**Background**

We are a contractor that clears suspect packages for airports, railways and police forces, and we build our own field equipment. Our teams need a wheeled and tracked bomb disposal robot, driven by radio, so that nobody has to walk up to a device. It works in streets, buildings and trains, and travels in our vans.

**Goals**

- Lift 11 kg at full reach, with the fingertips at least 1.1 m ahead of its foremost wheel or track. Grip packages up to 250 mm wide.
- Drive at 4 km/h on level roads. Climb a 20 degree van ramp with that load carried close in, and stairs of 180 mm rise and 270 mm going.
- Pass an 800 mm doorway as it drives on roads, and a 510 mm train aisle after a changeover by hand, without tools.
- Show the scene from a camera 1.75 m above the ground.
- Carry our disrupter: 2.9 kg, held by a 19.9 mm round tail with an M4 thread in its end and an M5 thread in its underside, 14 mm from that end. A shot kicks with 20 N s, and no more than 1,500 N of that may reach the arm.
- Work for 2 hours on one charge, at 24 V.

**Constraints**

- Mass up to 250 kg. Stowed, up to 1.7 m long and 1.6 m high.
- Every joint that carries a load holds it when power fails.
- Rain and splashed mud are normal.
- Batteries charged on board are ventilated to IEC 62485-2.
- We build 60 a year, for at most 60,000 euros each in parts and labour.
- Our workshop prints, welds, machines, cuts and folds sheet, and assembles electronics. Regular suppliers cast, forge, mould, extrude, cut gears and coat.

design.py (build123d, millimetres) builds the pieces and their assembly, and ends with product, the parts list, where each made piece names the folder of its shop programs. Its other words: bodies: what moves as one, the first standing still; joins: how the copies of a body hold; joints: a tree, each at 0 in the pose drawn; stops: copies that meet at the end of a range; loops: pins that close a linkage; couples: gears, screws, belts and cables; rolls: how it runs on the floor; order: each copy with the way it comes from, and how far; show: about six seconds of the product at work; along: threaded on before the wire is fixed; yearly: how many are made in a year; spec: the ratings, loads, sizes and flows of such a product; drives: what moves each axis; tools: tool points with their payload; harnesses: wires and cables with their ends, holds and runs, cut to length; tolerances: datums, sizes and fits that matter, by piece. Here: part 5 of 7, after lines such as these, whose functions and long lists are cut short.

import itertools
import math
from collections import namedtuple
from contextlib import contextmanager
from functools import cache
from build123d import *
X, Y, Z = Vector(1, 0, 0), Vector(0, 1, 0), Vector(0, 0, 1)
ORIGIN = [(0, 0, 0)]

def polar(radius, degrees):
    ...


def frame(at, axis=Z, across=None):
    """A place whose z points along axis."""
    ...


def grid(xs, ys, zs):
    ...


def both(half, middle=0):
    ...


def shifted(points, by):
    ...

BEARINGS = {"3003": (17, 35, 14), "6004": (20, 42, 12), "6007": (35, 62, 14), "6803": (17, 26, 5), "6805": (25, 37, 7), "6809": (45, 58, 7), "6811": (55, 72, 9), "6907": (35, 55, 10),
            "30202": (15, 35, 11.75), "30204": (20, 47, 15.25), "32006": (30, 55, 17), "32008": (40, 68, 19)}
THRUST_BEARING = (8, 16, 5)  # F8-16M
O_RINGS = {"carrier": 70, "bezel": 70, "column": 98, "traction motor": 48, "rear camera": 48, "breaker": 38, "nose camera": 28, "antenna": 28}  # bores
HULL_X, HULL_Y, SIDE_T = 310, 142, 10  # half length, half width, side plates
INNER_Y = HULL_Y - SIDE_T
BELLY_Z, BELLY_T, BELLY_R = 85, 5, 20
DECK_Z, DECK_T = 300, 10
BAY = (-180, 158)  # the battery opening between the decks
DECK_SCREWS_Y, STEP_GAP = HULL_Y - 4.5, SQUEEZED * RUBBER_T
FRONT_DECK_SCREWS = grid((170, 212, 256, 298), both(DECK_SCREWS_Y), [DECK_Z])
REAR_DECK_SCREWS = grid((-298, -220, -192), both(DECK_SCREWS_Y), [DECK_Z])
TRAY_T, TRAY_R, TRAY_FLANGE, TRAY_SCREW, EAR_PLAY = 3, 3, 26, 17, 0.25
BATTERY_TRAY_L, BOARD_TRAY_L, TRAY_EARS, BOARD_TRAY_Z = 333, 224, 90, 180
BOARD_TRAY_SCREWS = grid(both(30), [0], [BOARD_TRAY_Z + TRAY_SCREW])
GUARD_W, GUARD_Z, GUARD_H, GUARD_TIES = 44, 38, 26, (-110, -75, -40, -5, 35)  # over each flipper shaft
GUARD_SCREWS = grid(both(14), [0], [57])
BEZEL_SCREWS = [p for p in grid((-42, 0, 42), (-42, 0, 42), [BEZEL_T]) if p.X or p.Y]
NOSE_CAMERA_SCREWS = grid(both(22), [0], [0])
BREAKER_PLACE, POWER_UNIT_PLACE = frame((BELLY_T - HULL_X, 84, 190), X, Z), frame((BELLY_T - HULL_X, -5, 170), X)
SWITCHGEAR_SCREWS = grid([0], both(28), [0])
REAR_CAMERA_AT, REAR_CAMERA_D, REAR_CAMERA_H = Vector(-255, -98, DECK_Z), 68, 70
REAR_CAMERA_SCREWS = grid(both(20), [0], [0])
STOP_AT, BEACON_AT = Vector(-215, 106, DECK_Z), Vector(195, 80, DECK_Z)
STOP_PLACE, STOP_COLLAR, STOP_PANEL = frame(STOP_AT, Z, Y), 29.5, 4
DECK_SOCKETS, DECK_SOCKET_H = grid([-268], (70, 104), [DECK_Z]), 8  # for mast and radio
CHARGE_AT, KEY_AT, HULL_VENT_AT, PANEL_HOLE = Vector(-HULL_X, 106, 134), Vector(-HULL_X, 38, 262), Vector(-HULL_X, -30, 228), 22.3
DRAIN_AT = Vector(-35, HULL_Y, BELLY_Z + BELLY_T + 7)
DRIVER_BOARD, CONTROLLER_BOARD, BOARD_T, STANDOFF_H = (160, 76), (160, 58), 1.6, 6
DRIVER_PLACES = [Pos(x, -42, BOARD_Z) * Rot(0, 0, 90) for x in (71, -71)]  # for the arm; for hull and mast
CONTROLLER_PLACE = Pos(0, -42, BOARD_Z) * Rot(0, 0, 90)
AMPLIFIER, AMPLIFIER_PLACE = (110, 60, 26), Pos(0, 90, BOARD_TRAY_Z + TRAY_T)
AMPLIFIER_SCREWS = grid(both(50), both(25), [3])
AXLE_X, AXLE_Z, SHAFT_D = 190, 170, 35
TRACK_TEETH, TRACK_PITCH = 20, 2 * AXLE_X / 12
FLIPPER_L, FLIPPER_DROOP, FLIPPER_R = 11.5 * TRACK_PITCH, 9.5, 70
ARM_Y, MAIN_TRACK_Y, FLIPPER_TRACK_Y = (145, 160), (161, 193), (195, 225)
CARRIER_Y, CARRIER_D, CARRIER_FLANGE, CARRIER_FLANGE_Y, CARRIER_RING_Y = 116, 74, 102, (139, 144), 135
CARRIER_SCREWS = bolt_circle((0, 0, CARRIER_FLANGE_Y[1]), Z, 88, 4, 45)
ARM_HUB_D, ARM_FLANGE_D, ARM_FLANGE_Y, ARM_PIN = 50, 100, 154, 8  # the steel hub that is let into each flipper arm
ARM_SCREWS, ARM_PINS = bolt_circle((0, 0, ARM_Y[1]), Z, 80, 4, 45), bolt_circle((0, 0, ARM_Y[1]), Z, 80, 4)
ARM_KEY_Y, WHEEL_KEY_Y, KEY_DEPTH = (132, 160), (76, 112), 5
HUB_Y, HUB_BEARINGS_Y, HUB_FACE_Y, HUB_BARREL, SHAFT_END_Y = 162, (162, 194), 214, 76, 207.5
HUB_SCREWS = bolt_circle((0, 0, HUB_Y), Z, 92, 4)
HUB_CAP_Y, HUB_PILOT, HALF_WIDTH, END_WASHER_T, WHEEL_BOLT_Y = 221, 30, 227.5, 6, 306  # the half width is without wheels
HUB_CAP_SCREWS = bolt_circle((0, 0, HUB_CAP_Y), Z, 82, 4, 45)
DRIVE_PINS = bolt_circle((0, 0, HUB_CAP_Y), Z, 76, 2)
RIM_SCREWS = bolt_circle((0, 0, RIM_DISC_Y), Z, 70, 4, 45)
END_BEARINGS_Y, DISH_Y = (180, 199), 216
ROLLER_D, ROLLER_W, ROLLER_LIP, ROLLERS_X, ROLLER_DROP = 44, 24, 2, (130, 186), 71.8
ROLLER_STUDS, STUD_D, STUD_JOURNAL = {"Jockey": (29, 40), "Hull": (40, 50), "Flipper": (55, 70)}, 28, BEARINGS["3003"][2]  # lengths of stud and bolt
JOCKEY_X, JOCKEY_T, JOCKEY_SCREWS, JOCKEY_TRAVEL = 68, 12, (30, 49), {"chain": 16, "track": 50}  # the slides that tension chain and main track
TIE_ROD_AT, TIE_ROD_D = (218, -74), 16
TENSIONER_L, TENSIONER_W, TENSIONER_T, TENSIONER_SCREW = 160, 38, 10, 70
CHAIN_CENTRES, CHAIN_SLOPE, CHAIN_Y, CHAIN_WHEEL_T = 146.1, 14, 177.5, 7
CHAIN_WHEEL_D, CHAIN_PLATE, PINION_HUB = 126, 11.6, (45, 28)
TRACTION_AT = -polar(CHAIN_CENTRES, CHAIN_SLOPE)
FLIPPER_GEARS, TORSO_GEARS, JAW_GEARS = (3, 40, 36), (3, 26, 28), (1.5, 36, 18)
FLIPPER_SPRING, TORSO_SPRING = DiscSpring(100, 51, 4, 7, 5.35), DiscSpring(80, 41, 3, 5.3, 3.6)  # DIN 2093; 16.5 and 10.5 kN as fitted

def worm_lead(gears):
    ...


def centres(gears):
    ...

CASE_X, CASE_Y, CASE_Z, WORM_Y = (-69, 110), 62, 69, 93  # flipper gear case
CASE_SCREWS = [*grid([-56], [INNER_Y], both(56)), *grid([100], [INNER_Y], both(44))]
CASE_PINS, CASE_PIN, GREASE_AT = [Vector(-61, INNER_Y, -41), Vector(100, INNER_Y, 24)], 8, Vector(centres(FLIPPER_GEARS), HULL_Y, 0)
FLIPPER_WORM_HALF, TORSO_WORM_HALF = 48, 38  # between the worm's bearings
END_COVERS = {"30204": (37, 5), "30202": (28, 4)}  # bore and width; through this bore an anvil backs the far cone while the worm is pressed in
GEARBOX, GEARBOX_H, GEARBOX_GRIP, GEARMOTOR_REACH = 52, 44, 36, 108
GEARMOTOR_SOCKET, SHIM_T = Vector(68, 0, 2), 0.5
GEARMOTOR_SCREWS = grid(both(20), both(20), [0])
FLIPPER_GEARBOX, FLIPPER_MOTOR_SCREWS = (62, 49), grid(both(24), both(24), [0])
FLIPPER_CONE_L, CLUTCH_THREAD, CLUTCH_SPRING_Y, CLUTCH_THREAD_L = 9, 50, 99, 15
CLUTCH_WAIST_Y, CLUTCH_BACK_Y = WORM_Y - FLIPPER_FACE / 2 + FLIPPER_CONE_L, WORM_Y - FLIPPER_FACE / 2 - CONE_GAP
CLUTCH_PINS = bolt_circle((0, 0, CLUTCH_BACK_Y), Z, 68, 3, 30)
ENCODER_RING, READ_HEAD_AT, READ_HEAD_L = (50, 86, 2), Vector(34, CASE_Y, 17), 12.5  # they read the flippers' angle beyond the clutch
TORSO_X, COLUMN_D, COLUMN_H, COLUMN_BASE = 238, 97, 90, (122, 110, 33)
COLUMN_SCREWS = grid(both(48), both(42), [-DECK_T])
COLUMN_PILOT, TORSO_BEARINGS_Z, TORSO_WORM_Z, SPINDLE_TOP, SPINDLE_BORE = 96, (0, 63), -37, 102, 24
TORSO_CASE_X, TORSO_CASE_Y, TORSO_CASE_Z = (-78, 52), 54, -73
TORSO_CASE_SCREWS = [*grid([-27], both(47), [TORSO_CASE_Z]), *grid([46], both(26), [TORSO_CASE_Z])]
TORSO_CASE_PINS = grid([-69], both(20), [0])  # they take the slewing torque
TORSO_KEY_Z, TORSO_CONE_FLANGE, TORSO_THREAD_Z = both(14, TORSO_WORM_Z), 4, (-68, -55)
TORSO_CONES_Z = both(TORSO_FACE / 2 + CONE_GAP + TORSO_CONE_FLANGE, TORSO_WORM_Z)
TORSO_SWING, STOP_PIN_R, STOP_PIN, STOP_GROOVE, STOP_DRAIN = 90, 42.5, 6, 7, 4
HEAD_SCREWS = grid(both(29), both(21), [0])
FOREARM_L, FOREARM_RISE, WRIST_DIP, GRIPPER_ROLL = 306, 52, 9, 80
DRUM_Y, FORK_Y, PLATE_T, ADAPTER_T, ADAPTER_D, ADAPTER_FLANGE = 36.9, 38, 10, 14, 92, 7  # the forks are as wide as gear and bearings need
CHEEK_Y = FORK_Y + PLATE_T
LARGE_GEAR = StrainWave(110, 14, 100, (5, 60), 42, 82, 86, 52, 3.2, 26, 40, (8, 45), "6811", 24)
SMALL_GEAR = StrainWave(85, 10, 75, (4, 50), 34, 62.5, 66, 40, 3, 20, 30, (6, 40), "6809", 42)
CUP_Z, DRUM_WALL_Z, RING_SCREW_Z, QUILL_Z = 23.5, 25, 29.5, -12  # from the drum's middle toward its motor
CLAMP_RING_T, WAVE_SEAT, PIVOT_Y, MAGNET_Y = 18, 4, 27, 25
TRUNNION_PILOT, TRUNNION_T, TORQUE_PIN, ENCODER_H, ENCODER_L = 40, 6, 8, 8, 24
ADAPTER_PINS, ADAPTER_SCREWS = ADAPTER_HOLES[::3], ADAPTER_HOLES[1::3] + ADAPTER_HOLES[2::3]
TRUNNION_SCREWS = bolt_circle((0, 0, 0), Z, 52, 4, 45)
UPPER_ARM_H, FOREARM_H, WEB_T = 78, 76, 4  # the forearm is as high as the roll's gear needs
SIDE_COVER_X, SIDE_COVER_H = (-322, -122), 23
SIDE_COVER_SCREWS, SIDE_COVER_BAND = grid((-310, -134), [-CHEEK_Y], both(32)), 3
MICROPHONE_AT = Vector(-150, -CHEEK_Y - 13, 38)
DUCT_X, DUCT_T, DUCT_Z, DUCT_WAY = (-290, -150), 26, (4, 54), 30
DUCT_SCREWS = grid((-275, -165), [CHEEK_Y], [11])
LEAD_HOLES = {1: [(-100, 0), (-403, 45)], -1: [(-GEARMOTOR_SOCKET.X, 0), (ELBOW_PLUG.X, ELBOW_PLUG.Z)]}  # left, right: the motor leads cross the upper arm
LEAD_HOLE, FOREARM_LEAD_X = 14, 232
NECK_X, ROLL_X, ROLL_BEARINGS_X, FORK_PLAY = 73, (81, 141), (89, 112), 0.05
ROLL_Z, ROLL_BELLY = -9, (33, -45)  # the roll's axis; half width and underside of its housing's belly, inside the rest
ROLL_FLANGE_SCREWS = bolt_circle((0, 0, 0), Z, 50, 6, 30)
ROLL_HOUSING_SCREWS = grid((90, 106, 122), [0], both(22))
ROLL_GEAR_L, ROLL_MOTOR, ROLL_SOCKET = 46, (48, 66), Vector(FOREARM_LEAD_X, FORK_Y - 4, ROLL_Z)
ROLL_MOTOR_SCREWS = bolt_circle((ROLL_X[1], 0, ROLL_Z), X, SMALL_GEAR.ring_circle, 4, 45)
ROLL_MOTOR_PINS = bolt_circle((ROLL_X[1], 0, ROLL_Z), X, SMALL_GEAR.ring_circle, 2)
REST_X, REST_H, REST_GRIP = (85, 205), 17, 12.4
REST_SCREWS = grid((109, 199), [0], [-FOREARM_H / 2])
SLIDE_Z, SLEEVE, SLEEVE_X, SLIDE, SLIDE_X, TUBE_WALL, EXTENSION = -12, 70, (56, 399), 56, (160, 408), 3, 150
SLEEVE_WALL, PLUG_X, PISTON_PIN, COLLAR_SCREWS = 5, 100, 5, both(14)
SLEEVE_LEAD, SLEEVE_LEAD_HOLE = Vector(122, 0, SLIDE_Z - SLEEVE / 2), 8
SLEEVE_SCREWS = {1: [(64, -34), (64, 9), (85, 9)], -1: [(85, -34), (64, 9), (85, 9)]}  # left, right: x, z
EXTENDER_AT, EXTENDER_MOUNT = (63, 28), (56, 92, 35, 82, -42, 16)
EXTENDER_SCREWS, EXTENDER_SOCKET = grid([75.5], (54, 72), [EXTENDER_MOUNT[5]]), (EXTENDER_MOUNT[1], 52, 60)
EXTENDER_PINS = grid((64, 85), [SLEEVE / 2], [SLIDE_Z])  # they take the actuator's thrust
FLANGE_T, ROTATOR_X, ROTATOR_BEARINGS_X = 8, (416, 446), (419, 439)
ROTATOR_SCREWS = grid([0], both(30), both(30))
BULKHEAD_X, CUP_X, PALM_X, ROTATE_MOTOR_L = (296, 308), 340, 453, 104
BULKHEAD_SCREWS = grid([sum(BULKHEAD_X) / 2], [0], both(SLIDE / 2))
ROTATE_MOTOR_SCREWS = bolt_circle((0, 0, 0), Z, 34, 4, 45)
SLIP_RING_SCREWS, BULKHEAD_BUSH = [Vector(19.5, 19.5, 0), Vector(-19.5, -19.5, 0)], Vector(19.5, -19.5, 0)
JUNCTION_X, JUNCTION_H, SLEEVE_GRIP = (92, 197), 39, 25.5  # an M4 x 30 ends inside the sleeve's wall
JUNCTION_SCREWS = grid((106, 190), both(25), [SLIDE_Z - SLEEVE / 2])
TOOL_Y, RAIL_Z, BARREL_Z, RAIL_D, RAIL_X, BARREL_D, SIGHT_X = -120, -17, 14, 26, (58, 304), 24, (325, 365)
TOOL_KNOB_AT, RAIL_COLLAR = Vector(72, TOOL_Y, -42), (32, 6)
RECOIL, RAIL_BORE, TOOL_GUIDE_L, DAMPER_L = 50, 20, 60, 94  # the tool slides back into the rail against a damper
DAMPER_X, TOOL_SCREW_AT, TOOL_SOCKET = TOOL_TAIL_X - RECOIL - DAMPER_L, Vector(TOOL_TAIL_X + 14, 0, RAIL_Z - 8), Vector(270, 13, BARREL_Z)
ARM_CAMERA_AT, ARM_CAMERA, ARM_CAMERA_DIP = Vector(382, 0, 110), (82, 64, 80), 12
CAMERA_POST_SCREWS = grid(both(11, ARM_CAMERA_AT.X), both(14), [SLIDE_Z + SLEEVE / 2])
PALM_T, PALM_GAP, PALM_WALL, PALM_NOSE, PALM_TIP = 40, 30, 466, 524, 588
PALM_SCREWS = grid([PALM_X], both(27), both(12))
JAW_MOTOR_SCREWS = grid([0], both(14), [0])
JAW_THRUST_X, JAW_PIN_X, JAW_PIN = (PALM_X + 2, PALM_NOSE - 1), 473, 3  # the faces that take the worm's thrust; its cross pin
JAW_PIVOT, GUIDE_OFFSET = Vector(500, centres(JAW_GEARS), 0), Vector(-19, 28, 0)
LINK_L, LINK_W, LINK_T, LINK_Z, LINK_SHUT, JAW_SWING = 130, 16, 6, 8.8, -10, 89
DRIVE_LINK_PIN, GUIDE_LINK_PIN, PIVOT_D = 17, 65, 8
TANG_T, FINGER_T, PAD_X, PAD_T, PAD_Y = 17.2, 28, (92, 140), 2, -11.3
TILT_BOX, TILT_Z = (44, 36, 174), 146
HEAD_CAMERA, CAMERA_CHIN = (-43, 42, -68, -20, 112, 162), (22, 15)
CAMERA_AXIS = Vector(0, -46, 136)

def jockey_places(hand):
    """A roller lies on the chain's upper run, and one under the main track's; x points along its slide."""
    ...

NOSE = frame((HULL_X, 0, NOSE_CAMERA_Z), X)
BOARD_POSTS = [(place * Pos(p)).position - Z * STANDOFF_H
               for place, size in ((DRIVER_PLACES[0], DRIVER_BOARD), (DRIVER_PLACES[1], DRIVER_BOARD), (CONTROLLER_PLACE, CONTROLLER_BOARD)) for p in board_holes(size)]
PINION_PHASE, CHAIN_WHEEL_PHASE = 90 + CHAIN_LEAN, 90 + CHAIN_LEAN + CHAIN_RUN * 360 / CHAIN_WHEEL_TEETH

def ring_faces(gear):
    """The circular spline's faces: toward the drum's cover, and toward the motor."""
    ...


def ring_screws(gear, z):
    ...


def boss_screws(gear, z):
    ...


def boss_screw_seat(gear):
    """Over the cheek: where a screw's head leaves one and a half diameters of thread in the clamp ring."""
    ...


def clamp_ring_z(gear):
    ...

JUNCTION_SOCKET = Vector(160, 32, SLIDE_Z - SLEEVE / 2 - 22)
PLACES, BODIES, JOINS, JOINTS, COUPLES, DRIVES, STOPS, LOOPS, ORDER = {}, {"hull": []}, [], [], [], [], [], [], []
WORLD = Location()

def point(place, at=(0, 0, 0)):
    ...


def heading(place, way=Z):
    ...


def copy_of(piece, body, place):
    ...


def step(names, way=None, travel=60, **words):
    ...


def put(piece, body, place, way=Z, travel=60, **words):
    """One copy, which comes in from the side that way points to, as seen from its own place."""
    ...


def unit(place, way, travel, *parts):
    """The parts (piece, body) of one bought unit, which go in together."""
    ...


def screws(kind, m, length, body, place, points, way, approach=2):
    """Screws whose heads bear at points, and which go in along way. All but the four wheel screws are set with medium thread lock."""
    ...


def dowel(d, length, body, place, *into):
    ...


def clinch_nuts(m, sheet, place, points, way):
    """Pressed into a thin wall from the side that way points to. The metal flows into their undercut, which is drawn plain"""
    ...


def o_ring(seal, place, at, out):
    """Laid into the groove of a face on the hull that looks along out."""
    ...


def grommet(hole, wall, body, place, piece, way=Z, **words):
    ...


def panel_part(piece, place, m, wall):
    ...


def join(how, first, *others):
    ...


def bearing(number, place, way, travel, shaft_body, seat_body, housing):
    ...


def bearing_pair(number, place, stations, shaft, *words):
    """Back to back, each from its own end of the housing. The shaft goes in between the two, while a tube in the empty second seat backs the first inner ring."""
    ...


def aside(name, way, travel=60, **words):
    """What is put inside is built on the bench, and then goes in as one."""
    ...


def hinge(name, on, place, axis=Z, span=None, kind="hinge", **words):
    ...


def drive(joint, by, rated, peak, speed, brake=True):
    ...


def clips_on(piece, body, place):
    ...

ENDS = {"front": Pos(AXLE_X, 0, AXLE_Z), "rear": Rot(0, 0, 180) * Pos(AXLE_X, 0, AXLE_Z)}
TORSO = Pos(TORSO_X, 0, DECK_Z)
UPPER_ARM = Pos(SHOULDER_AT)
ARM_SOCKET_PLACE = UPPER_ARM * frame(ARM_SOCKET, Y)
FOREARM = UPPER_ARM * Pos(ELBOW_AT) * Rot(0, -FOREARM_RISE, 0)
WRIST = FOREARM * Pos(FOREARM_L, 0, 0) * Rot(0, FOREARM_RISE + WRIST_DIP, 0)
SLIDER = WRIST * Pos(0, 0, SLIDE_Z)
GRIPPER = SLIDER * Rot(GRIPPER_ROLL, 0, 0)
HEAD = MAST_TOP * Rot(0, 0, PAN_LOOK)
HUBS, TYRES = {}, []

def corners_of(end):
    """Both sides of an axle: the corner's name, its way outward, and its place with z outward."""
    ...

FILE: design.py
def fit_hull():
    belly = put("Belly", "hull", WORLD)
    sides = put("Left hull side", "hull", WORLD, Y), put("Right hull side", "hull", WORLD, -Y)
    join("weld", belly, *sides)  # TIG, all round
    for piece in ("Front rim frame", "Rear rim frame"):
        join("weld", put(piece, "hull", WORLD), belly, *sides)  # TIG along the top, which is then milled flat
    with aside("breaker", X, 30):
        put("Main breaker", "hull", BREAKER_PLACE)
        o_ring("breaker", BREAKER_PLACE, (0, 0, 0), -Z)
    put("Power unit", "hull", POWER_UNIT_PLACE, Z, 30)
    for place in (BREAKER_PLACE, POWER_UNIT_PLACE):
        screws("Sealing screw", 5, 12, "hull", place, shifted(SWITCHGEAR_SCREWS, Z * -BELLY_T), Z)
    for piece, at, m in (("Charging socket", CHARGE_AT, 22), ("Key switch", KEY_AT, 22), ("Vent", HULL_VENT_AT, 12)):
        panel_part(piece, frame(at, -X), m, BELLY_T)
    for turn in (0, 180):
        put("Screw plug", "hull", Rot(0, 0, turn) * frame(DRAIN_AT, Y), Z, 15)
    with aside("nose camera", X):
        put("Nose camera", "hull", NOSE)
        o_ring("nose camera", NOSE, (0, 0, 0), Z)
        put("Camera bezel", "hull", NOSE)
        screws("Sealing screw", 4, 10, "hull", NOSE, shifted(NOSE_CAMERA_SCREWS, Z * 4), -Z)
        o_ring("bezel", NOSE, (0, 0, 0), -Z)
    screws("Sunk screw", 4, 16, "hull", NOSE, BEZEL_SCREWS, -Z)
    for flank, hand in (("Left", 1), ("Right", -1)):
        for edge, way in zip(BAY, (-X, X)):
            face = Vector(edge, hand * (HULL_Y - SIDE_T / 2), DECK_Z - DECK_T / 2) - way * STEP_GAP
            join("glue", f"{flank} hull side-1", put("Step gasket", "hull", frame(face, way), Z, 10))


def fit_worm(gears, piece, case, number, half, face, place, body, motor, motor_way, fixing):
    """A worm, screwed in past its wheel between two taper roller bearings, and its gearmotor. Both cones are pressed against an anvil in the case's far bore, which is shut afterwards."""
    width = BEARINGS[number][2]
    name = put(piece, body, place, Z, 2 * face, lead=worm_lead(gears), at=point(place))
    cone, _ = unit(place * frame((0, 0, half + width), -Z), -Z, 60, (f"Bearing {number} inner ring", body), (f"Bearing {number} outer ring", "hull"))
    join("press", name, cone, f"Bearing {number} inner ring-{len(PLACES[f'Bearing {number} inner ring']) - 1}")
    join("press", case, put("End cover seal {}x{}".format(*END_COVERS[number]), "hull", place * frame((0, 0, -face), -Z), Z, 10))
    outside = BEARINGS[number][1]
    put(f"Shim {outside - 10}x{outside}", "hull", place * Pos(0, 0, half + width))  # picked to take out the end play
    seat_place = place * Pos(0, 0, face) * Rot(0, 0, motor_way)
    pair = unit(seat_place, Z, 3 * width, (motor, "hull"), (motor + " output", body, Rot(0, 0, -motor_way)))
    m, length, points = fixing
    screws("Steel cap screw", m, length, "hull", seat_place, shifted(points, Z * GEARBOX_GRIP), -Z)  # they take the worm's thrust
    hinge(body, "hull", place)
    return name, pair


def fit_flipper_drive(end):
    base, body, worm_body = ENDS[end], f"{end} flippers", f"{end} flipper worm"
    flipper = base * Rot(0, FLIPPER_DROOP, 0)
    axis = flipper * frame((0, 0, 0), Y)
    spin = FLIPPER_DROOP * FLIPPER_GEARS[1]
    worm_place = base * frame((centres(FLIPPER_GEARS), WORM_Y, 0), Z, -X) * Rot(0, 0, spin)
    with aside(f"{end} flipper gear case", None, path=[heading(base, Vector(-2, -7, 0)), Z * 220]):
        case = put("Flipper gear case", "hull", base)
        join("press", case, put("Shaft seal 45x62x8", "hull", base * frame((0, CASE_Y + 8, 0), -Y)))
        bearing("30204", worm_place * Pos(0, 0, -FLIPPER_WORM_HALF - BEARINGS["30204"][2]), Z, 150, worm_body, "hull", case)
        put("Read head", "hull", base * frame(READ_HEAD_AT, -Y), Z, 20)
        with aside(f"{end} flipper clutch", heading(axis)):
            hub = put("Clutch hub", body, axis)
            join("press", hub, *[put("Torque pin", body, axis * Pos(p), -Z, 25) for p in CLUTCH_PINS])
            join("glue", hub, put("Encoder ring", body, axis * frame(Z * CLUTCH_BACK_Y, -Z), Z, 10))
            wheel = put("Flipper worm wheel", body, axis * Pos(0, 0, WORM_Y))
            put("Flipper clutch cone", body, axis)
            put("Disc spring 100", body, axis * Pos(0, 0, CLUTCH_SPRING_Y))
            put("Locknut M50", body, axis * Pos(0, 0, CLUTCH_SPRING_Y + FLIPPER_SPRING.fitted))  # run up until the wheel slips at 700 N m
        worm_copy, motor = fit_worm(FLIPPER_GEARS, "Flipper worm", case, "30204", FLIPPER_WORM_HALF, CASE_Z, worm_place, worm_body, "Flipper gearmotor", 90 * (end == "rear") - spin,
                                    (6, 50, FLIPPER_MOTOR_SCREWS))
    for p in CASE_PINS:
        join("press", put("Torque pin", "hull", base * frame(p + Y * SIDE_T, -Y), -Z, 25), case, f"{'Left' if end == 'front' else 'Right'} hull side-1")
    put("Screw plug", "hull", base * frame(GREASE_AT, Y), Z, 15)  # the case is filled with grease here
    screws("Sunk screw", 8, 20, "hull", base, shifted(CASE_SCREWS, Y * SIDE_T), -Y)  # the case's face and the hull's sunk screws are bedded in sealant
    with aside(f"{end} flipper shaft", heading(base, -Y), 400):
        put("Flipper shaft", body, axis)
        for turn in (0, 180):
            put("Key 10x8x36", body, axis * Rot(0, 0, turn) * Pos(SHAFT_D / 2 - KEY_DEPTH, 0, WHEEL_KEY_Y[0]), X)
        for y in ((WHEEL_KEY_Y[0] - CARRIER_Y) / 2, -CARRIER_Y):
            put("Shaft spacer", body, axis * Pos(0, 0, y), -Z, 320)
    hinge(body, "hull", base, -Y, [FLIPPER_DROOP - 90, FLIPPER_DROOP + 80])  # from straight down until the tie rod nears torso or mast
    COUPLES.append({"follows": worm_body, "drive": body, "ratio": -FLIPPER_GEARS[1], "between": [worm_copy, wheel]})
    drive(body, motor, 490, 600, 10)  # 40 N m, 40 to 1, 31 % efficient; the driver's current limit sets the peak
    for _, hand, outward in corners_of(end):
        keyed = flipper * frame((0, 0, 0), Y * hand)
        with aside(f"{end} carrier {hand}", heading(outward), 100):
            carrier = put("Bearing carrier", "hull", outward)
            put("Shim 50x62", "hull", outward * Pos(0, 0, CARRIER_Y + BEARINGS["6007"][2]), -Z, 30)  # the two are picked to centre the wheel on its worm, without end play
            bearing("6007", outward * Pos(0, 0, CARRIER_Y), -Z, 30, body, "hull", carrier)
            join("press", carrier, put(f"O-ring {O_RINGS['carrier']}", "hull", outward * Pos(0, 0, CARRIER_RING_Y), -Z, 30))  # stretched into its groove
        screws("Sunk screw", 5, 12, "hull", outward, CARRIER_SCREWS, -Z)
        for turn in (0, 180):
            key = keyed * Rot(0, 0, turn) * Pos(SHAFT_D / 2 - KEY_DEPTH, 0, ARM_KEY_Y[0])
            put("Key 10x8x28", body, key, None, path=[heading(key, X) * (KEY_DEPTH + 0.5), heading(key) * 80])
        join("press", carrier, put("Shaft seal 50x62x7", "hull", outward * Pos(0, 0, CARRIER_FLANGE_Y[1] - 9), Z, 80))
        with aside(f"{end} flipper arm {hand}", heading(outward), 90):
            hub = put("Flipper hub", body, keyed)
            arm = put(f"{'Left' if hand > 0 else 'Right'} flipper arm", body, flipper * frame((0, max(hand * y for y in ARM_Y), 0), -Y), Z * -hand, 30)
            screws("Sunk screw", 6, 12, body, keyed, ARM_SCREWS, -Z)
            for p in ARM_PINS:
                dowel(ARM_PIN, 14, body, keyed * frame(p, -Z), hub, arm)
    put("Shaft guard", "hull", base * Pos(0, 0, GUARD_Z), None, path=[Z * 35, heading(base, Y) * 6.5, Z * 75])
    for y, way in ((CASE_Y, Y), (-INNER_Y, -Y)):
        screws("Button screw", 5, 12, "hull", base, shifted(GUARD_SCREWS, Y * y - way * (TRAY_T + 0.1)), way, 15)
    put("Tie rod", body, flipper * frame((TIE_ROD_AT[0], 0, TIE_ROD_AT[1]), Y), Y, 30)
    for hand in (1, -1):
        screws("Button screw", 8, 30, body, flipper, [(TIE_ROD_AT[0], hand * ARM_Y[1], TIE_ROD_AT[1])], Y * -hand)


def fit_roller(kind, name, on, place, roller="Track roller"):
    length, bolt = ROLLER_STUDS[kind]
    shoulder = place * Pos(0, 0, length - STUD_JOURNAL)
    put(f"{kind} roller stud", on, place)
    with aside(name, heading(place), 20):
        bearing("3003", shoulder, Z, 30, on, name, put(roller, name, shoulder * Pos(0, 0, -ROLLER_LIP)))
    screws("Flange bolt", 10, bolt, on, place, [(0, 0, length)], -Z)
    hinge(name, on, shoulder * Pos(0, 0, STUD_JOURNAL / 2))


def fit_tracks(end, traction, rotor):
    base, body = ENDS[end], f"{end} flippers"
    flipper = base * Rot(0, FLIPPER_DROOP, 0)
    chain = base * frame((TRACTION_AT.X, CHAIN_Y, TRACTION_AT.Y), Y) * Rot(0, 0, -CHAIN_SLOPE)
    keyed = chain * Rot(0, 0, PINION_PHASE) * frame((0, 0, 0), -Z)
    pinion = put("Chain pinion", rotor, keyed, -Z, 30)
    for way, tip in ((X, 12.5), (Y, 10)):
        screws("Set screw", 6, 10, rotor, keyed, [way * (tip + 10) + Z * PINION_HUB[1] / 2], -way)
    hinge(rotor, "hull", Pos(point(chain)), Y)
    for corner, hand, outward in corners_of(end):
        wheel, idler = f"{corner} wheel", f"{corner} end wheel"
        with aside(f"{corner} hub", heading(outward)):
            HUBS[corner] = hub = put("Track hub", wheel, outward)
            bearing("6007", outward * Pos(0, 0, HUB_BEARINGS_Y[0]), -Z, 30, body, wheel, hub)
            put("Hub spacer", body, outward * Pos(0, 0, HUB_BEARINGS_Y[0] + 14))
            bearing("6007", outward * Pos(0, 0, HUB_BEARINGS_Y[1]), Z, 40, body, wheel, hub)
            if hand > 0:
                chain_wheel = put("Chain wheel", wheel, outward, -Z)
            put("Drive inner sprocket" if hand > 0 else "Idle inner sprocket", wheel, outward, -Z)
            screws("Sunk screw", 6, 30, wheel, outward, HUB_SCREWS, Z)
        put("Shaft end washer", body, outward * Pos(0, 0, HUB_BEARINGS_Y[1] + 14))
        screws("Sunk screw", 10, 25, body, outward, [(0, 0, HUB_BEARINGS_Y[1] + 14 + END_WASHER_T)], -Z)
        put("Hub cap", wheel, outward)
        screws("Sunk screw", 6, 16, wheel, outward, HUB_CAP_SCREWS, -Z)
        hinge(wheel, body, Pos(point(outward, (0, 0, CHAIN_Y))), Y)
        if hand > 0:
            COUPLES.append({"follows": rotor, "drive": wheel, "between": [pinion, chain_wheel], "belt": put("Drive chain", "hull", chain, None, in_place="wound")})
            drive(wheel, traction, 94, 140, 450)  # the peak is the amplifier's 60 A
        tip = flipper * frame((FLIPPER_L, 0, 0), Y * hand)
        bar = tip * frame((0, 0, ARM_Y[0]), -Z)
        put("Tensioner", body, bar, Z, 20)
        screws("Button screw", 10, 25, body, tip, [(-TENSIONER_SCREW, 0, ARM_Y[1])], -Z)
        with aside(idler, heading(outward), 30):
            rim = put("End wheel", idler, tip * Rot(0, 0, 180 / TRACK_TEETH - hand * FLIPPER_DROOP))
            with bearing_pair("6004", tip, END_BEARINGS_Y, "Stub axle", 40, body, idler, rim):
                put("Stub axle", body, tip, -Z)
            put("Circlip 20", body, tip * Pos(0, 0, END_BEARINGS_Y[1] + 12.05), Z, 20)
            join("press", rim, put("End wheel cap", idler, tip * Pos(0, 0, DISH_Y)))
        screws("Sunk screw", 10, 30, body, bar, [(0, 0, TENSIONER_T)], -Z)
        hinge(idler, body, Pos(point(tip, (0, 0, END_BEARINGS_Y[1]))), Y)
        for k, x in enumerate(ROLLERS_X):
            fit_roller("Flipper", f"{corner} roller {k + 1}", body, flipper * frame((x, hand * ARM_Y[1], -ROLLER_DROP), Y * hand))

def fit_belts():
    # "wound": each track and chain is laid round its wheels open, and closed there with its splice pin or riveted link
    for flank, hand, driven, idle in (("left", 1, "front", "rear"), ("right", -1, "rear", "front")):
        fit_roller("Hull", f"{flank} middle roller", "hull", frame((0, hand * HULL_Y, AXLE_Z - ROLLER_DROP), Y * hand))
        for name, place in jockey_places(hand).items():
            put("Track jockey slide" if name == "track" else "Jockey slide", "hull", place, X, 20)
            screws("Flange bolt", 8, 20, "hull", place, grid(JOCKEY_SCREWS, [0], [JOCKEY_T]), -Z)
            fit_roller("Jockey", f"{flank} {name} jockey", "hull", place * Pos(0, 0, JOCKEY_T), f"{name.capitalize()} roller")
        belt = put("Main track", "hull", frame((-AXLE_X, hand * CHAIN_Y, AXLE_Z), -Y), None, in_place="wound")
        COUPLES.append({"follows": f"{idle} {flank} wheel", "drive": f"{driven} {flank} wheel", "between": [HUBS[f"{idle} {flank}"], HUBS[f"{driven} {flank}"]], "belt": belt})
    count = 0
    for end, base in ENDS.items():
        for corner, hand, _ in corners_of(end):
            count += 1
            belt = put("Flipper track", f"{end} flippers", base * Rot(0, FLIPPER_DROOP, 0) * frame((0, hand * sum(FLIPPER_TRACK_Y) / 2, 0), -Y), None, in_place="wound")
            COUPLES.append({"follows": f"{corner} end wheel", "drive": f"{corner} wheel", "between": [f"End wheel-{count}", HUBS[corner]], "belt": belt})


def fit_wheels():
    for end in ENDS:
        for corner, _, outward in corners_of(end):
            body = f"{corner} wheel"
            with aside(body, heading(outward), 40):
                adapter = put("Wheel adapter", body, outward)
                for p in DRIVE_PINS:
                    dowel(10, 20, body, outward * Pos(p - Z * 6), adapter)
                rim = put("Wheel rim", body, outward, Z, 80)
                screws("Button screw", 8, 16, body, outward, shifted(RIM_SCREWS, Z * 4), -Z)
                tyre = put("Tyre", body, outward, Z, 130)
                join("press", tyre, rim)  # its beads are levered over the rim and seated by the air; drawn solid
            screws("Tommy screw", 12, 90, body, outward, [(0, 0, WHEEL_BOLT_Y)], -Z)  # it frees the wheel by hand
            TYRES.append([body, tyre])


def tray_nuts(shelf, points):
    for way in (Y, -Y):
        clinch_nuts(5, shelf, WORLD, shifted(points, way * (EAR_PLAY + TRAY_T - INNER_Y)), way)


def tray_screws(points):
    for hand in (1, -1):
        screws("Sealing screw", 5, 16, "hull", WORLD, shifted(points, Y * hand * HULL_Y), Y * -hand)


def fit_boards():
    with aside("board tray", Z, 130):
        shelf = put("Board tray", "hull", Pos(0, 0, BOARD_TRAY_Z))
        tray_nuts(shelf, BOARD_TRAY_SCREWS)
        clinch_nuts(4, shelf, AMPLIFIER_PLACE, [(p.X, p.Y, -TRAY_T) for p in AMPLIFIER_SCREWS], -Z)
        step([copy_of("Standoff", "hull", Pos(p)) for p in BOARD_POSTS], Z, 10)
        for piece, place in (("Driver board", DRIVER_PLACES[0]), ("Driver board", DRIVER_PLACES[1]), ("Controller board", CONTROLLER_PLACE)):
            put(piece, "hull", place)
        screws("Cap screw", 3, 6, "hull", WORLD, shifted(BOARD_POSTS, Z * (STANDOFF_H + BOARD_T)), -Z)
        put("Traction amplifier", "hull", AMPLIFIER_PLACE)
        screws("Button screw", 4, 8, "hull", AMPLIFIER_PLACE, AMPLIFIER_SCREWS, -Z)
    tray_screws(BOARD_TRAY_SCREWS)


def fit_reducer(use, gear, head, place, body, fork, rotor):
    """The inside of a drum, packed with grease."""
    near, small = place * frame((0, 0, 0), -Y, -X), gear is SMALL_GEAR
    right = bearing(gear.bearing, near * Pos(0, 0, DRUM_Y - BEARINGS[gear.bearing][2]), Z, 20, fork, body, head)
    with aside(f"{use.lower()} gear", heading(near, -Z), 70):
        ring = put("Wrist clamp ring" if small else "Clamp ring", fork, near)
        bearing("6803", near * Pos(0, 0, clamp_ring_z(gear)), -Z, 10, rotor, fork, ring)
        join("press", ring, put(f"{use} flexspline", fork, near))
        cam, spline_ring = unit(near, -Z, 40, (f"{use} wave generator", rotor), (f"{use} circular spline", body))
    with aside(f"{use.lower()} drum cover", heading(near, -Z), 35):
        cover = put("Wrist drum cover" if small else "Drum cover", body, near)
        bearing("6803", near * Pos(0, 0, ring_faces(gear)[0] - WAVE_SEAT), Z, 10, rotor, body, cover)
        join("glue", cover, put("Encoder magnet", body, place * frame(Y * MAGNET_Y, Y)))
        put("Shim 45x55", body, place * frame(Y * (PIVOT_Y - SHIM_T), Y))  # picked to take out the drum's end play
        left = bearing("6907", place * frame(Y * PIVOT_Y, Y), Z, 20, fork, body, cover)
    screws("Steel cap screw", *gear.ring_screw, body, near, ring_screws(gear, RING_SCREW_Z), -Z)  # the cover's rim is bedded in sealant
    return gear, cam, spline_ring, left, right


def fit_pitch_drive(joint, inside, place, fork, cheek, rotor, ratio, *rating):
    """What closes a fork on its drum; the motor points along -x of place. It stands with the flexspline, so the ratio is the set's and one."""
    gear, cam, spline_ring, left, right = inside
    adapter_piece, motor_piece = ("Wrist motor adapter", "Wrist gearmotor") if gear is SMALL_GEAR else ("Motor adapter", "Joint gearmotor")
    far, near = place * frame((0, CHEEK_Y, 0), Y), place * frame((0, -CHEEK_Y, 0), -Y, -X)
    adapter = put(adapter_piece, fork, near, Z, 30)
    join("glue", right, adapter)  # both journals slide in by hand, wet with activator and medium-strength retaining compound
    for p in ADAPTER_PINS:
        join("press", put("Torque pin", fork, near * frame(p + Z * PLATE_T, -Z), -Z, 25), cheek, adapter)
    screws("Cap screw", 6, 16, fork, near, shifted(ADAPTER_SCREWS, Z * (ADAPTER_FLANGE - 0.5)), -Z)
    screws("Steel cap screw", *gear.boss_screw, fork, near, boss_screws(gear, boss_screw_seat(gear)), -Z)
    join("glue", left, put("Trunnion", fork, far, Z, 30))
    screws("Sunk screw", 5, 16, fork, far, shifted(TRUNNION_SCREWS, Z * TRUNNION_T), -Z)
    put("Angle encoder", fork, far * Pos(0, 0, TRUNNION_T), Z, 30)
    put("Quill", rotor, near * Pos(0, 0, QUILL_Z - CHEEK_Y), Z, 80)
    motor = unit(near * Pos(0, 0, ADAPTER_T), Z, 45, (motor_piece, fork), (motor_piece + " output", rotor))
    screws("Cap screw", 5, 45, fork, near, shifted(GEARMOTOR_SCREWS, Z * (ADAPTER_T + GEARBOX_GRIP)), -Z)
    hinge(rotor, fork, near)
    COUPLES.append({"follows": rotor, "drive": joint, "ratio": ratio + 1, "between": [cam, spline_ring], "unit": True})
    drive(joint, motor, *rating)  # rated: the gear's mean torque; peak: the motor's torque through it at 72 %, where its clutch slips


def fit_torso():
    worm_place = TORSO * frame((-centres(TORSO_GEARS), 0, TORSO_WORM_Z), -Y)
    with aside("front deck and torso", Z, 90):
        column = put("Torso column", "hull", TORSO)
        o_ring("column", TORSO, (0, 0, 0), -Z)
        join("glue", put("Front deck", "hull", WORLD, -Z), put("Front deck gasket", "hull", WORLD, -Z))
        screws("Sunk screw", 10, 30, "hull", TORSO, COLUMN_SCREWS, Z)
        with bearing_pair("32008", TORSO, TORSO_BEARINGS_Z[::-1], "Torso spindle", 100, "torso", "hull", column):
            join("press", column, put("Shaft seal 50x72x8", "hull", TORSO * Pos(0, 0, COLUMN_H - 8)))
            with aside("shoulder head", Z, 170):
                head = put("Shoulder head", "torso", UPPER_ARM)
                inside = fit_reducer("Shoulder", LARGE_GEAR, head, UPPER_ARM, "torso", "shoulder", "shoulder rotor")
                put("Arm connector", "torso", ARM_SOCKET_PLACE, Z, 20)
                put("Torso spindle", "torso", TORSO, -Z)
                screws("Sunk screw", 8, 25, "torso", TORSO, shifted(HEAD_SCREWS, Z * (SPINDLE_TOP - 10)), Z)
                stop_pin = put("Stop pin", "torso", TORSO * Pos(STOP_PIN_R, 0, SPINDLE_TOP - 16), -Z, 20)
                join("press", stop_pin, "Torso spindle-1")
        put("Torso spacer", "torso", TORSO * Pos(0, 0, TORSO_CONES_Z[1]), -Z, 80)
        for turn in (0, 180):
            put("Key 12x8x28", "torso", TORSO * Rot(0, 0, turn) * Pos(20 - KEY_DEPTH, 0, TORSO_KEY_Z[0]), X, 20)
        put("Torso clutch cone", "torso", TORSO * frame(Z * TORSO_CONES_Z[1], -Z))
        wheel = put("Torso worm wheel", "torso", TORSO * Pos(0, 0, TORSO_WORM_Z), -Z)
        put("Torso clutch cone", "torso", TORSO * Pos(0, 0, TORSO_CONES_Z[0]), -Z)
        put("Disc spring 80", "torso", TORSO * frame(Z * TORSO_CONES_Z[0], -Z))  # it also preloads the spindle's bearings
        put("Locknut M40", "torso", TORSO * frame(Z * (TORSO_CONES_Z[0] - TORSO_SPRING.fitted), -Z))
        with aside("torso gear case", -Z, 80):
            case = put("Torso gear case", "hull", TORSO)
            bearing("30202", worm_place * Pos(0, 0, -TORSO_WORM_HALF - BEARINGS["30202"][2]), Z, 120, "torso worm", "hull", case)
        for p in TORSO_CASE_PINS:
            join("press", put("Torque pin", "hull", TORSO * frame(p, -Z), -Z, 25), case, "Front deck-1")  # set in sealant, which also fills the pulling thread
        screws("Cap screw", 5, 70, "hull", TORSO, TORSO_CASE_SCREWS, Z)
        worm_copy, motor = fit_worm(TORSO_GEARS, "Torso worm", case, "30202", TORSO_WORM_HALF, TORSO_CASE_Y, worm_place, "torso worm", "Torso gearmotor", 0, (5, 50, GEARMOTOR_SCREWS))
        put("Gland M20", "hull", TORSO * frame((0, 0, TORSO_CASE_Z), -Z))
        put("Beacon", "hull", Pos(BEACON_AT))
    screws("Cap screw", 5, 20, "hull", WORLD, FRONT_DECK_SCREWS, -Z)
    hinge("torso", "hull", TORSO, Z, list(both(TORSO_SWING)))
    STOPS.extend({"joint": "torso", "at": at, "between": [stop_pin, column]} for at in both(TORSO_SWING))
    COUPLES.append({"follows": "torso worm", "drive": "torso", "ratio": -TORSO_GEARS[1], "between": [worm_copy, wheel]})
    drive("torso", motor, 195, 260, 13)  # 21 N m, 26 to 1, 36 % efficient. After a slip of the clutch the controller finds its zero on a stop
    return inside


def weld_link(body, place, name, height):
    with aside(name + " weldment", Z):
        plate = put(f"Left {name} plate", body, place)
        webs = [put(f"{name.capitalize()} {which} web", body, place * Pos(0, 0, z), -Y) for which, z in (("top", height / 2 - WEB_T), ("bottom", -height / 2))]
        join("weld", plate, *webs)  # TIG
        join("weld", put(f"Right {name} plate", body, place, -Y), *webs)


def fit_arm(shoulder_inside):
    with aside("upper arm", Z, 140):
        weld_link("shoulder", UPPER_ARM, "upper arm", UPPER_ARM_H)
        put("Side cover", "shoulder", UPPER_ARM, -Y)
        screws("Cap screw", 4, 35, "shoulder", UPPER_ARM, shifted(SIDE_COVER_SCREWS, Y * -(SIDE_COVER_H + SIDE_COVER_BAND)), Y)
        put("Microphone", "shoulder", UPPER_ARM * Pos(MICROPHONE_AT))
        put("Cable duct", "shoulder", UPPER_ARM, Y)
        screws("Cap screw", 4, 30, "shoulder", UPPER_ARM, shifted(DUCT_SCREWS, Y * (DUCT_T - 4)), -Y)
        clips_on("Left upper arm plate", "shoulder", UPPER_ARM)
        for x, z in LEAD_HOLES[1]:
            grommet(LEAD_HOLE, PLATE_T, "shoulder", UPPER_ARM * frame((x, CHEEK_Y, z), Y), "Left upper arm plate-1")
    hinge("shoulder", "torso", UPPER_ARM, Y, [0, 210])  # past 100 the elbow must open too, or the gripper meets the tie rod
    fit_pitch_drive("shoulder", shoulder_inside, UPPER_ARM, "shoulder", "Right upper arm plate-1", "shoulder rotor", 160, 281, 484, 9)
    put("Arm plug", "torso", ARM_SOCKET_PLACE, Z, 15)
    roll = FOREARM * frame(Z * ROLL_Z, X)
    with aside("elbow head and roll joint", heading(FOREARM, X), 130):
        head = put("Elbow head", "elbow", FOREARM)
        inside = fit_reducer("Elbow", LARGE_GEAR, head, FOREARM, "elbow", "shoulder", "elbow rotor")
        spindle = put("Roll spindle", "elbow", roll * Pos(0, 0, NECK_X))
        screws("Sunk screw", 6, 20, "elbow", roll, shifted(ROLL_FLANGE_SCREWS, Z * (ROLL_X[0] - 1)), -Z)
        with aside("roll housing", heading(roll), 80):
            housing = put("Roll housing", "wrist roll", FOREARM)
            cone = bearing("32006", roll * frame((0, 0, ROLL_BEARINGS_X[0] + BEARINGS["32006"][2]), -Z), Z, 40, "elbow", "wrist roll", housing)  # a tube in the empty second seat presses it home
            join("press", housing, put("Shaft seal 35x55x8", "wrist roll", roll * frame((0, 0, ROLL_BEARINGS_X[0]), -Z)))
        join("press", spindle, cone, bearing("32006", roll * Pos(0, 0, ROLL_BEARINGS_X[1]), Z, 40, "elbow", "wrist roll", housing))
        put("Locknut M30", "elbow", roll * Pos(0, 0, ROLL_BEARINGS_X[1] + 17))
        for at in ROLL_MOTOR_PINS:
            dowel(5, 16, "wrist roll", FOREARM * frame(at + X * 5.5, -X), housing)
        motor = unit(FOREARM, X, 60, ("Roll gearmotor", "wrist roll"), ("Roll gearmotor output", "elbow", frame((ROLL_X[1], 0, ROLL_Z), X)))
        screws("Steel cap screw", 5, 55, "wrist roll", FOREARM, shifted(ROLL_MOTOR_SCREWS, X * ROLL_GEAR_L), -X)
    hinge("elbow", "shoulder", FOREARM, -Y, [-FOREARM_RISE, 180 - FOREARM_RISE], after={"shoulder": 90, "wrist pitch": 111})  # the stowed arm must first rise clear of mast and hull
    fit_pitch_drive("elbow", inside, FOREARM, "shoulder", "Right upper arm plate-1", "elbow rotor", 120, 281, 365, 12)
    hinge("wrist roll", "elbow", roll * Pos(0, 0, ROLL_BEARINGS_X[1]), Z, [-90, 90])
    drive("wrist roll", motor, 140, 229, 20)
    with aside("forearm", heading(roll), 190):
        weld_link("wrist roll", FOREARM, "forearm", FOREARM_H)
        clips_on("Left forearm plate", "wrist roll", FOREARM)
    for hand in (1, -1):
        screws("Sunk screw", 6, 16, "wrist roll", FOREARM, shifted(ROLL_HOUSING_SCREWS, Y * hand * CHEEK_Y), Y * -hand)
    put("Forearm rest", "wrist roll", FOREARM, -Z, 20)
    for at, length in zip(REST_SCREWS, (12, 16)):
        screws("Cap screw", 4, length, "wrist roll", FOREARM, [at - Z * REST_GRIP], Z)


def fit_gripper():
    axis, body = GRIPPER * frame((0, 0, 0), X), "gripper"
    palm = put("Palm", body, GRIPPER)
    join("press", palm, put("Worm bush", body, axis * Pos(0, 0, PALM_NOSE), -Z, 90))
    with aside("jaw motor and worm", heading(axis, -Z), 90):
        motor = unit(axis * Pos(0, 0, PALM_X), Z, 10, ("Jaw gearmotor", body), ("Jaw gearmotor shaft", "jaw worm"))
        thrust = (("Thrust bearing race", body), ("Thrust bearing washer", "jaw worm", frame((0, 0, THRUST_BEARING[2]), -Z)))
        unit(axis * Pos(0, 0, JAW_THRUST_X[0]), Z, 30, *thrust)
        worm_copy = put("Jaw worm", "jaw worm", axis * Pos(0, 0, JAW_PIVOT.X))
        dowel(JAW_PIN, 14, "jaw worm", axis * frame((-7, 0, JAW_PIN_X), X), worm_copy)
        unit(axis * frame((0, 0, JAW_THRUST_X[1]), -Z), -Z, 30, *thrust)
    screws("Cap screw", 3, 20, body, GRIPPER, shifted(JAW_MOTOR_SCREWS, X * PALM_WALL), -X)
    put("Gripper spindle", body, axis * Pos(0, 0, PALM_X), -Z, 100)
    screws("Sunk screw", 4, 12, body, GRIPPER, shifted(PALM_SCREWS, X * -6), X)
    hinge("jaw worm", body, axis * Pos(0, 0, JAW_PIVOT.X))
    for name, turn, wheel_piece in (("upper", 0, "Upper jaw wheel"), ("lower", 180, "Lower jaw wheel")):
        half, jaw, guide, finger = GRIPPER * Rot(turn, 0, 0), f"{name} jaw", f"{name} guide link", f"{name} finger"
        pivots = [half * Pos(p) * Rot(0, 0, LINK_SHUT) for p in (JAW_PIVOT, JAW_PIVOT + GUIDE_OFFSET)]
        knuckle = half * Pos(JAW_PIVOT + polar(LINK_L, LINK_SHUT))
        with aside(jaw, heading(half, Y), 80):
            wheel = put(wheel_piece, jaw, half * Pos(JAW_PIVOT) * Rot(0, 0, turn / JAW_GEARS[1]))
            links = [put("Drive link", jaw, pivots[0] * frame(way * LINK_Z, way)) for way in (Z, -Z)]
            dowel(6, 28, jaw, pivots[0] * Pos(DRIVE_LINK_PIN, 0, -14), wheel, *links)
        with aside(guide, heading(half, Y), 50):
            first = put("Guide link", guide, pivots[1] * frame(Z * LINK_Z))
            pin = dowel(6, 28, guide, pivots[1] * Pos(GUIDE_LINK_PIN, 0, -14), first)
            join("press", pin, put("Guide link", guide, pivots[1] * frame(Z * -LINK_Z, -Z)))
        tip = put("Finger", finger, knuckle, X, 50)
        join("glue", tip, put("Finger pad", finger, knuckle * frame((0, PAD_Y, 0), -Y), X, 60))
        for place, owner, length in [(p, body, PALM_T) for p in pivots] + [(p * Pos(LINK_L, 0, 0), finger, PALM_GAP) for p in pivots]:
            put(f"Shoulder screw 8x{length}", owner, place * Pos(0, 0, length / 2))
            put("Pivot nut", owner, place * frame((0, 0, -length / 2), -Z), Z, 15)
        hinge(jaw, body, pivots[0], Z, [0, JAW_SWING] if name == "upper" else None)
        hinge(guide, body, pivots[1])
        hinge(finger, jaw, knuckle)
        LOOPS.append({"between": [finger, guide], "at": point(knuckle, GUIDE_OFFSET), "axis": heading(half)})
        if name == "upper":
            COUPLES.append({"follows": "jaw worm", "drive": jaw, "ratio": -JAW_GEARS[1], "between": [worm_copy, wheel]})
        else:
            COUPLES.append({"follows": jaw, "drive": "jaw worm", "ratio": -1 / JAW_GEARS[1], "between": [wheel, worm_copy]})
    drive("upper jaw", motor, 78, 100, 6.7)  # 7 N m, 36 to 1, 31 % efficient, for both jaws: 300 N at each pad


def fit_slide():
    axis, body = SLIDER * frame((0, 0, 0), X), "extension"
    tube = put("Wrist slide", body, SLIDER)
    join("weld", tube, put("Slide flange", body, SLIDER * Pos(SLIDE_X[1], 0, 0), X))  # TIG, four fillets 3 x 36 on the flats, clear of the screws' heads
    with aside("gripper cartridge", heading(axis), 240):
        housing = put("Rotator housing", body, SLIDER)
        with bearing_pair("6809", axis, ROTATOR_BEARINGS_X[::-1], "Gripper spindle", 125, "gripper", body, housing), aside("gripper", heading(axis), 150):
            fit_gripper()
        put("Circlip 45", "gripper", axis * Pos(0, 0, ROTATOR_BEARINGS_X[0] - 1.8), -Z, 120)
        with aside("gripper rotation drive", heading(axis, -Z), 50):
            plate = axis * Pos(0, 0, BULKHEAD_X[0])
            join("press", put("Motor bulkhead", body, plate), put("Cable bush", body, plate * frame(BULKHEAD_BUSH, -Z), Z, 10))
            motor = unit(plate, -Z, 50, ("Rotate gearmotor", body), ("Rotate gearmotor shaft", "gripper", Rot(0, 0, GRIPPER_ROLL)))
            screws("Sunk screw", 4, 20, body, axis, shifted(ROTATE_MOTOR_SCREWS, Z * BULKHEAD_X[1]), -Z)
            _, rotor = unit(axis * Pos(0, 0, BULKHEAD_X[1]), Z, 40, ("Gripper slip ring", body), ("Gripper slip ring rotor", "gripper", Pos(0, 0, 2.05)))
            screws("Cap screw", 3, 20, body, plate, SLIP_RING_SCREWS, Z)
        join("press", rotor, "Gripper spindle-1")  # the rotor is clamped by its own two set screws
    screws("Cap screw", 4, 12, body, SLIDER, shifted(ROTATOR_SCREWS, X * (SLIDE_X[1] + 4)), X)
    for at, way in zip(BULKHEAD_SCREWS, (Z, -Z)):
        screws("Sunk screw", 4, 10, body, SLIDER, [at], way)
    put("Wrist collar", "wrist pitch", axis * Pos(0, 0, SLEEVE_X[1]) * Rot(0, 0, 90), -Z, 270)
    dowel(PISTON_PIN, SLIDE - 1, body, axis * frame((9, 0.5 - SLIDE / 2, SLIDE_X[0] + 8), Y), put("Wrist piston", body, axis * Pos(0, 0, SLIDE_X[0]), -Z), tube)
    join("press", "Wrist piston-1", put("Cable bush", body, axis * frame((0, 0, SLIDE_X[0] - 14), -Z), Z, 10))
    hinge("gripper", body, axis * Pos(0, 0, ROTATOR_X[1]))
    drive("gripper", motor, 25, 35, 48)


def fit_wrist():
    body = "wrist pitch"
    with aside("wrist", heading(WRIST, X), 140):
        head = put("Wrist head", body, WRIST)
        inside = fit_reducer("Wrist", SMALL_GEAR, head, WRIST, body, "wrist roll", "wrist rotor")
        put("Wrist sleeve", body, WRIST, X)
        put("Extender mount", body, WRIST, Y)
        screws("Cap screw", 6, 35, body, WRIST, [(x, EXTENDER_MOUNT[3] - 32, z) for x, z in SLEEVE_SCREWS[1]], -Y)
        for p in EXTENDER_PINS:
            join("press", put("Torque pin", body, WRIST * frame(p + Y * (20 - SLEEVE_WALL), -Y), -Z, 55), "Extender mount-1", "Wrist sleeve-1")
        put("Tool bracket", body, WRIST, -Y)
        screws("Cap screw", 6, 35, body, WRIST, [(x, -50, z) for x, z in SLEEVE_SCREWS[-1]], Y)
        with aside("slide", heading(WRIST, X), 280):
            fit_slide()
        for way in (Y, -Y):
            screws("Button screw", 4, 6, body, SLIDER, shifted(grid([SLEEVE_X[1] - 10], [0], COLLAR_SCREWS), way * -SLEEVE / 2), way)
        rod = frame((SLIDE_X[1], *EXTENDER_AT), -X)
        actuator = unit(WRIST, Z, 80, ("Extension actuator", body), ("Extension rod", "extension", rod))
        screws("Cap screw", 5, 45, body, WRIST, shifted(EXTENDER_SCREWS, Z * -37), Z)
        screws("Button screw", 8, 20, "extension", WRIST * rod, [(0, 0, -FLANGE_T)], Z)
        join("press", "Wrist sleeve-1", put("Cable bush", body, WRIST * frame(SLEEVE_LEAD, -Z), Z, 10))
        with aside("junction box", heading(WRIST, -Z)):  # its rim is bedded in sealant
            put("Junction box", body, WRIST)
            put("Wrist connector", body, WRIST * frame(JUNCTION_SOCKET, Y), Z, 15)
        screws("Cap screw", 4, 30, body, WRIST, shifted(JUNCTION_SCREWS, Z * -SLEEVE_GRIP), Z)
        put("Camera post", body, WRIST)
        screws("Cap screw", 4, 30, body, WRIST, shifted(CAMERA_POST_SCREWS, Z * SLEEVE_GRIP), -Z)
        unit(ARM_CAMERA_PLACE, -Y, 80, ("Arm camera", body), ("Arm lamp", body, frame((0, 0, ARM_CAMERA[2] / 2 + 20), X)))
        screws("Cap screw", 6, 16, body, ARM_CAMERA_PLACE, [(0, ARM_CAMERA[1] / 2 + 8, 0)], -Y)
        clips_on("Wrist sleeve", body, WRIST)
    bent = FOREARM_RISE + WRIST_DIP
    hinge(body, "wrist roll", WRIST, -Y, [bent - 90, bent + 90], after={"shoulder": 45})  # on the stowed arm, the mast is in its way
    fit_pitch_drive(body, inside, WRIST, "wrist roll", "Right forearm plate-1", "wrist rotor", 100, 140, 203, 14.8)
    hinge("extension", body, SLIDER * Pos(SLEEVE_X[1], 0, 0), X, [0, EXTENSION], "slide", holds_by=actuator)
    STOPS.extend({"joint": "extension", "at": at, "between": actuator[::-1]} for at in (0, EXTENSION))  # its limit switches open just before
    drive("extension", actuator, 1000, 1300, 10)
    tool = WRIST * Pos(0, TOOL_Y, 0)
    rail = tool * frame((RAIL_X[0], 0, RAIL_Z), X)
    put("Tool rail", body, rail)
    put("Tool knob", body, WRIST * frame(TOOL_KNOB_AT, -Z), Z, 20)
    with aside("disrupter", heading(rail), 210):
        disrupter = put("Disrupter", "recoil", tool)
        damper = unit(tool * frame((DAMPER_X, 0, RAIL_Z), X), -Z, 20, ("Recoil damper", body), ("Recoil damper rod", "recoil"))
    screws("Sunk screw", 5, 50, body, rail, ORIGIN, Z)
    keeper, = screws("Cap screw", 5, 10, "recoil", tool, [TOOL_SCREW_AT], Z)  # its head runs in the rail's slot
    with aside("aiming camera", heading(WRIST), 40):
        put("Sight clamp", "recoil", tool)
        put("Sight camera", "recoil", SIGHT_PLACE, Y)
        screws("Sunk screw", 6, 16, "recoil", tool, [(sum(SIGHT_X) / 2, 0, BARREL_Z + BARREL_D / 2)], Z)
    screws("Set screw", 5, 8, "recoil", tool, grid(both(10, sum(SIGHT_X) / 2), [20], [BARREL_Z]), -Y)
    hinge("recoil", body, tool * Pos(RAIL_X[1] - TOOL_GUIDE_L / 2, 0, RAIL_Z), -X, [0, RECOIL], "slide", holds_by=damper)  # 20 N s become 1.5 kN
    STOPS.extend([{"joint": "recoil", "at": 0, "between": [keeper, "Tool rail-1"]}, {"joint": "recoil", "at": RECOIL, "between": [disrupter, damper[0]]}])


ARM_CAMERA_PLACE = WRIST * Pos(ARM_CAMERA_AT) * Rot(0, ARM_CAMERA_DIP, 0)
SIGHT_PLACE = WRIST * frame((sum(SIGHT_X) / 2 + 17, TOOL_Y, BARREL_Z + 40), X)


def fit_rear_deck():
    with aside("rear deck", Z):
        join("glue", put("Rear deck", "hull", WORLD), put("Rear deck gasket", "hull", WORLD, -Z))
        unit(Pos(STOP_AT), Z, 30, ("Stop button", "hull"), ("Stop button head", "hull"))
        put("Stop button nut", "hull", Pos(STOP_AT + Z * (2 - STOP_PANEL)), -Z)
        put("Stop button contacts", "hull", STOP_PLACE, -Z)
        with aside("rear camera", Z):
            put("Rear camera", "hull", Pos(REAR_CAMERA_AT))
            o_ring("rear camera", WORLD, REAR_CAMERA_AT, -Z)
        screws("Sunk screw", 4, 16, "hull", Pos(REAR_CAMERA_AT), shifted(REAR_CAMERA_SCREWS, Z * -DECK_T), Z)
        for piece, at in zip(("Mast connector", "Radio connector"), DECK_SOCKETS):
            put(piece, "hull", Pos(at))
    screws("Cap screw", 5, 20, "hull", WORLD, REAR_DECK_SCREWS, -Z)


TILT_MOTOR_PLACE = HEAD * frame((0, 6 - TILT_BOX[1] / 2, TILT_Z), -Y)
HEAD_LAMP_PLACE = HEAD * frame((0, CAMERA_AXIS.Y, HEAD_CAMERA[5] + 22), X)
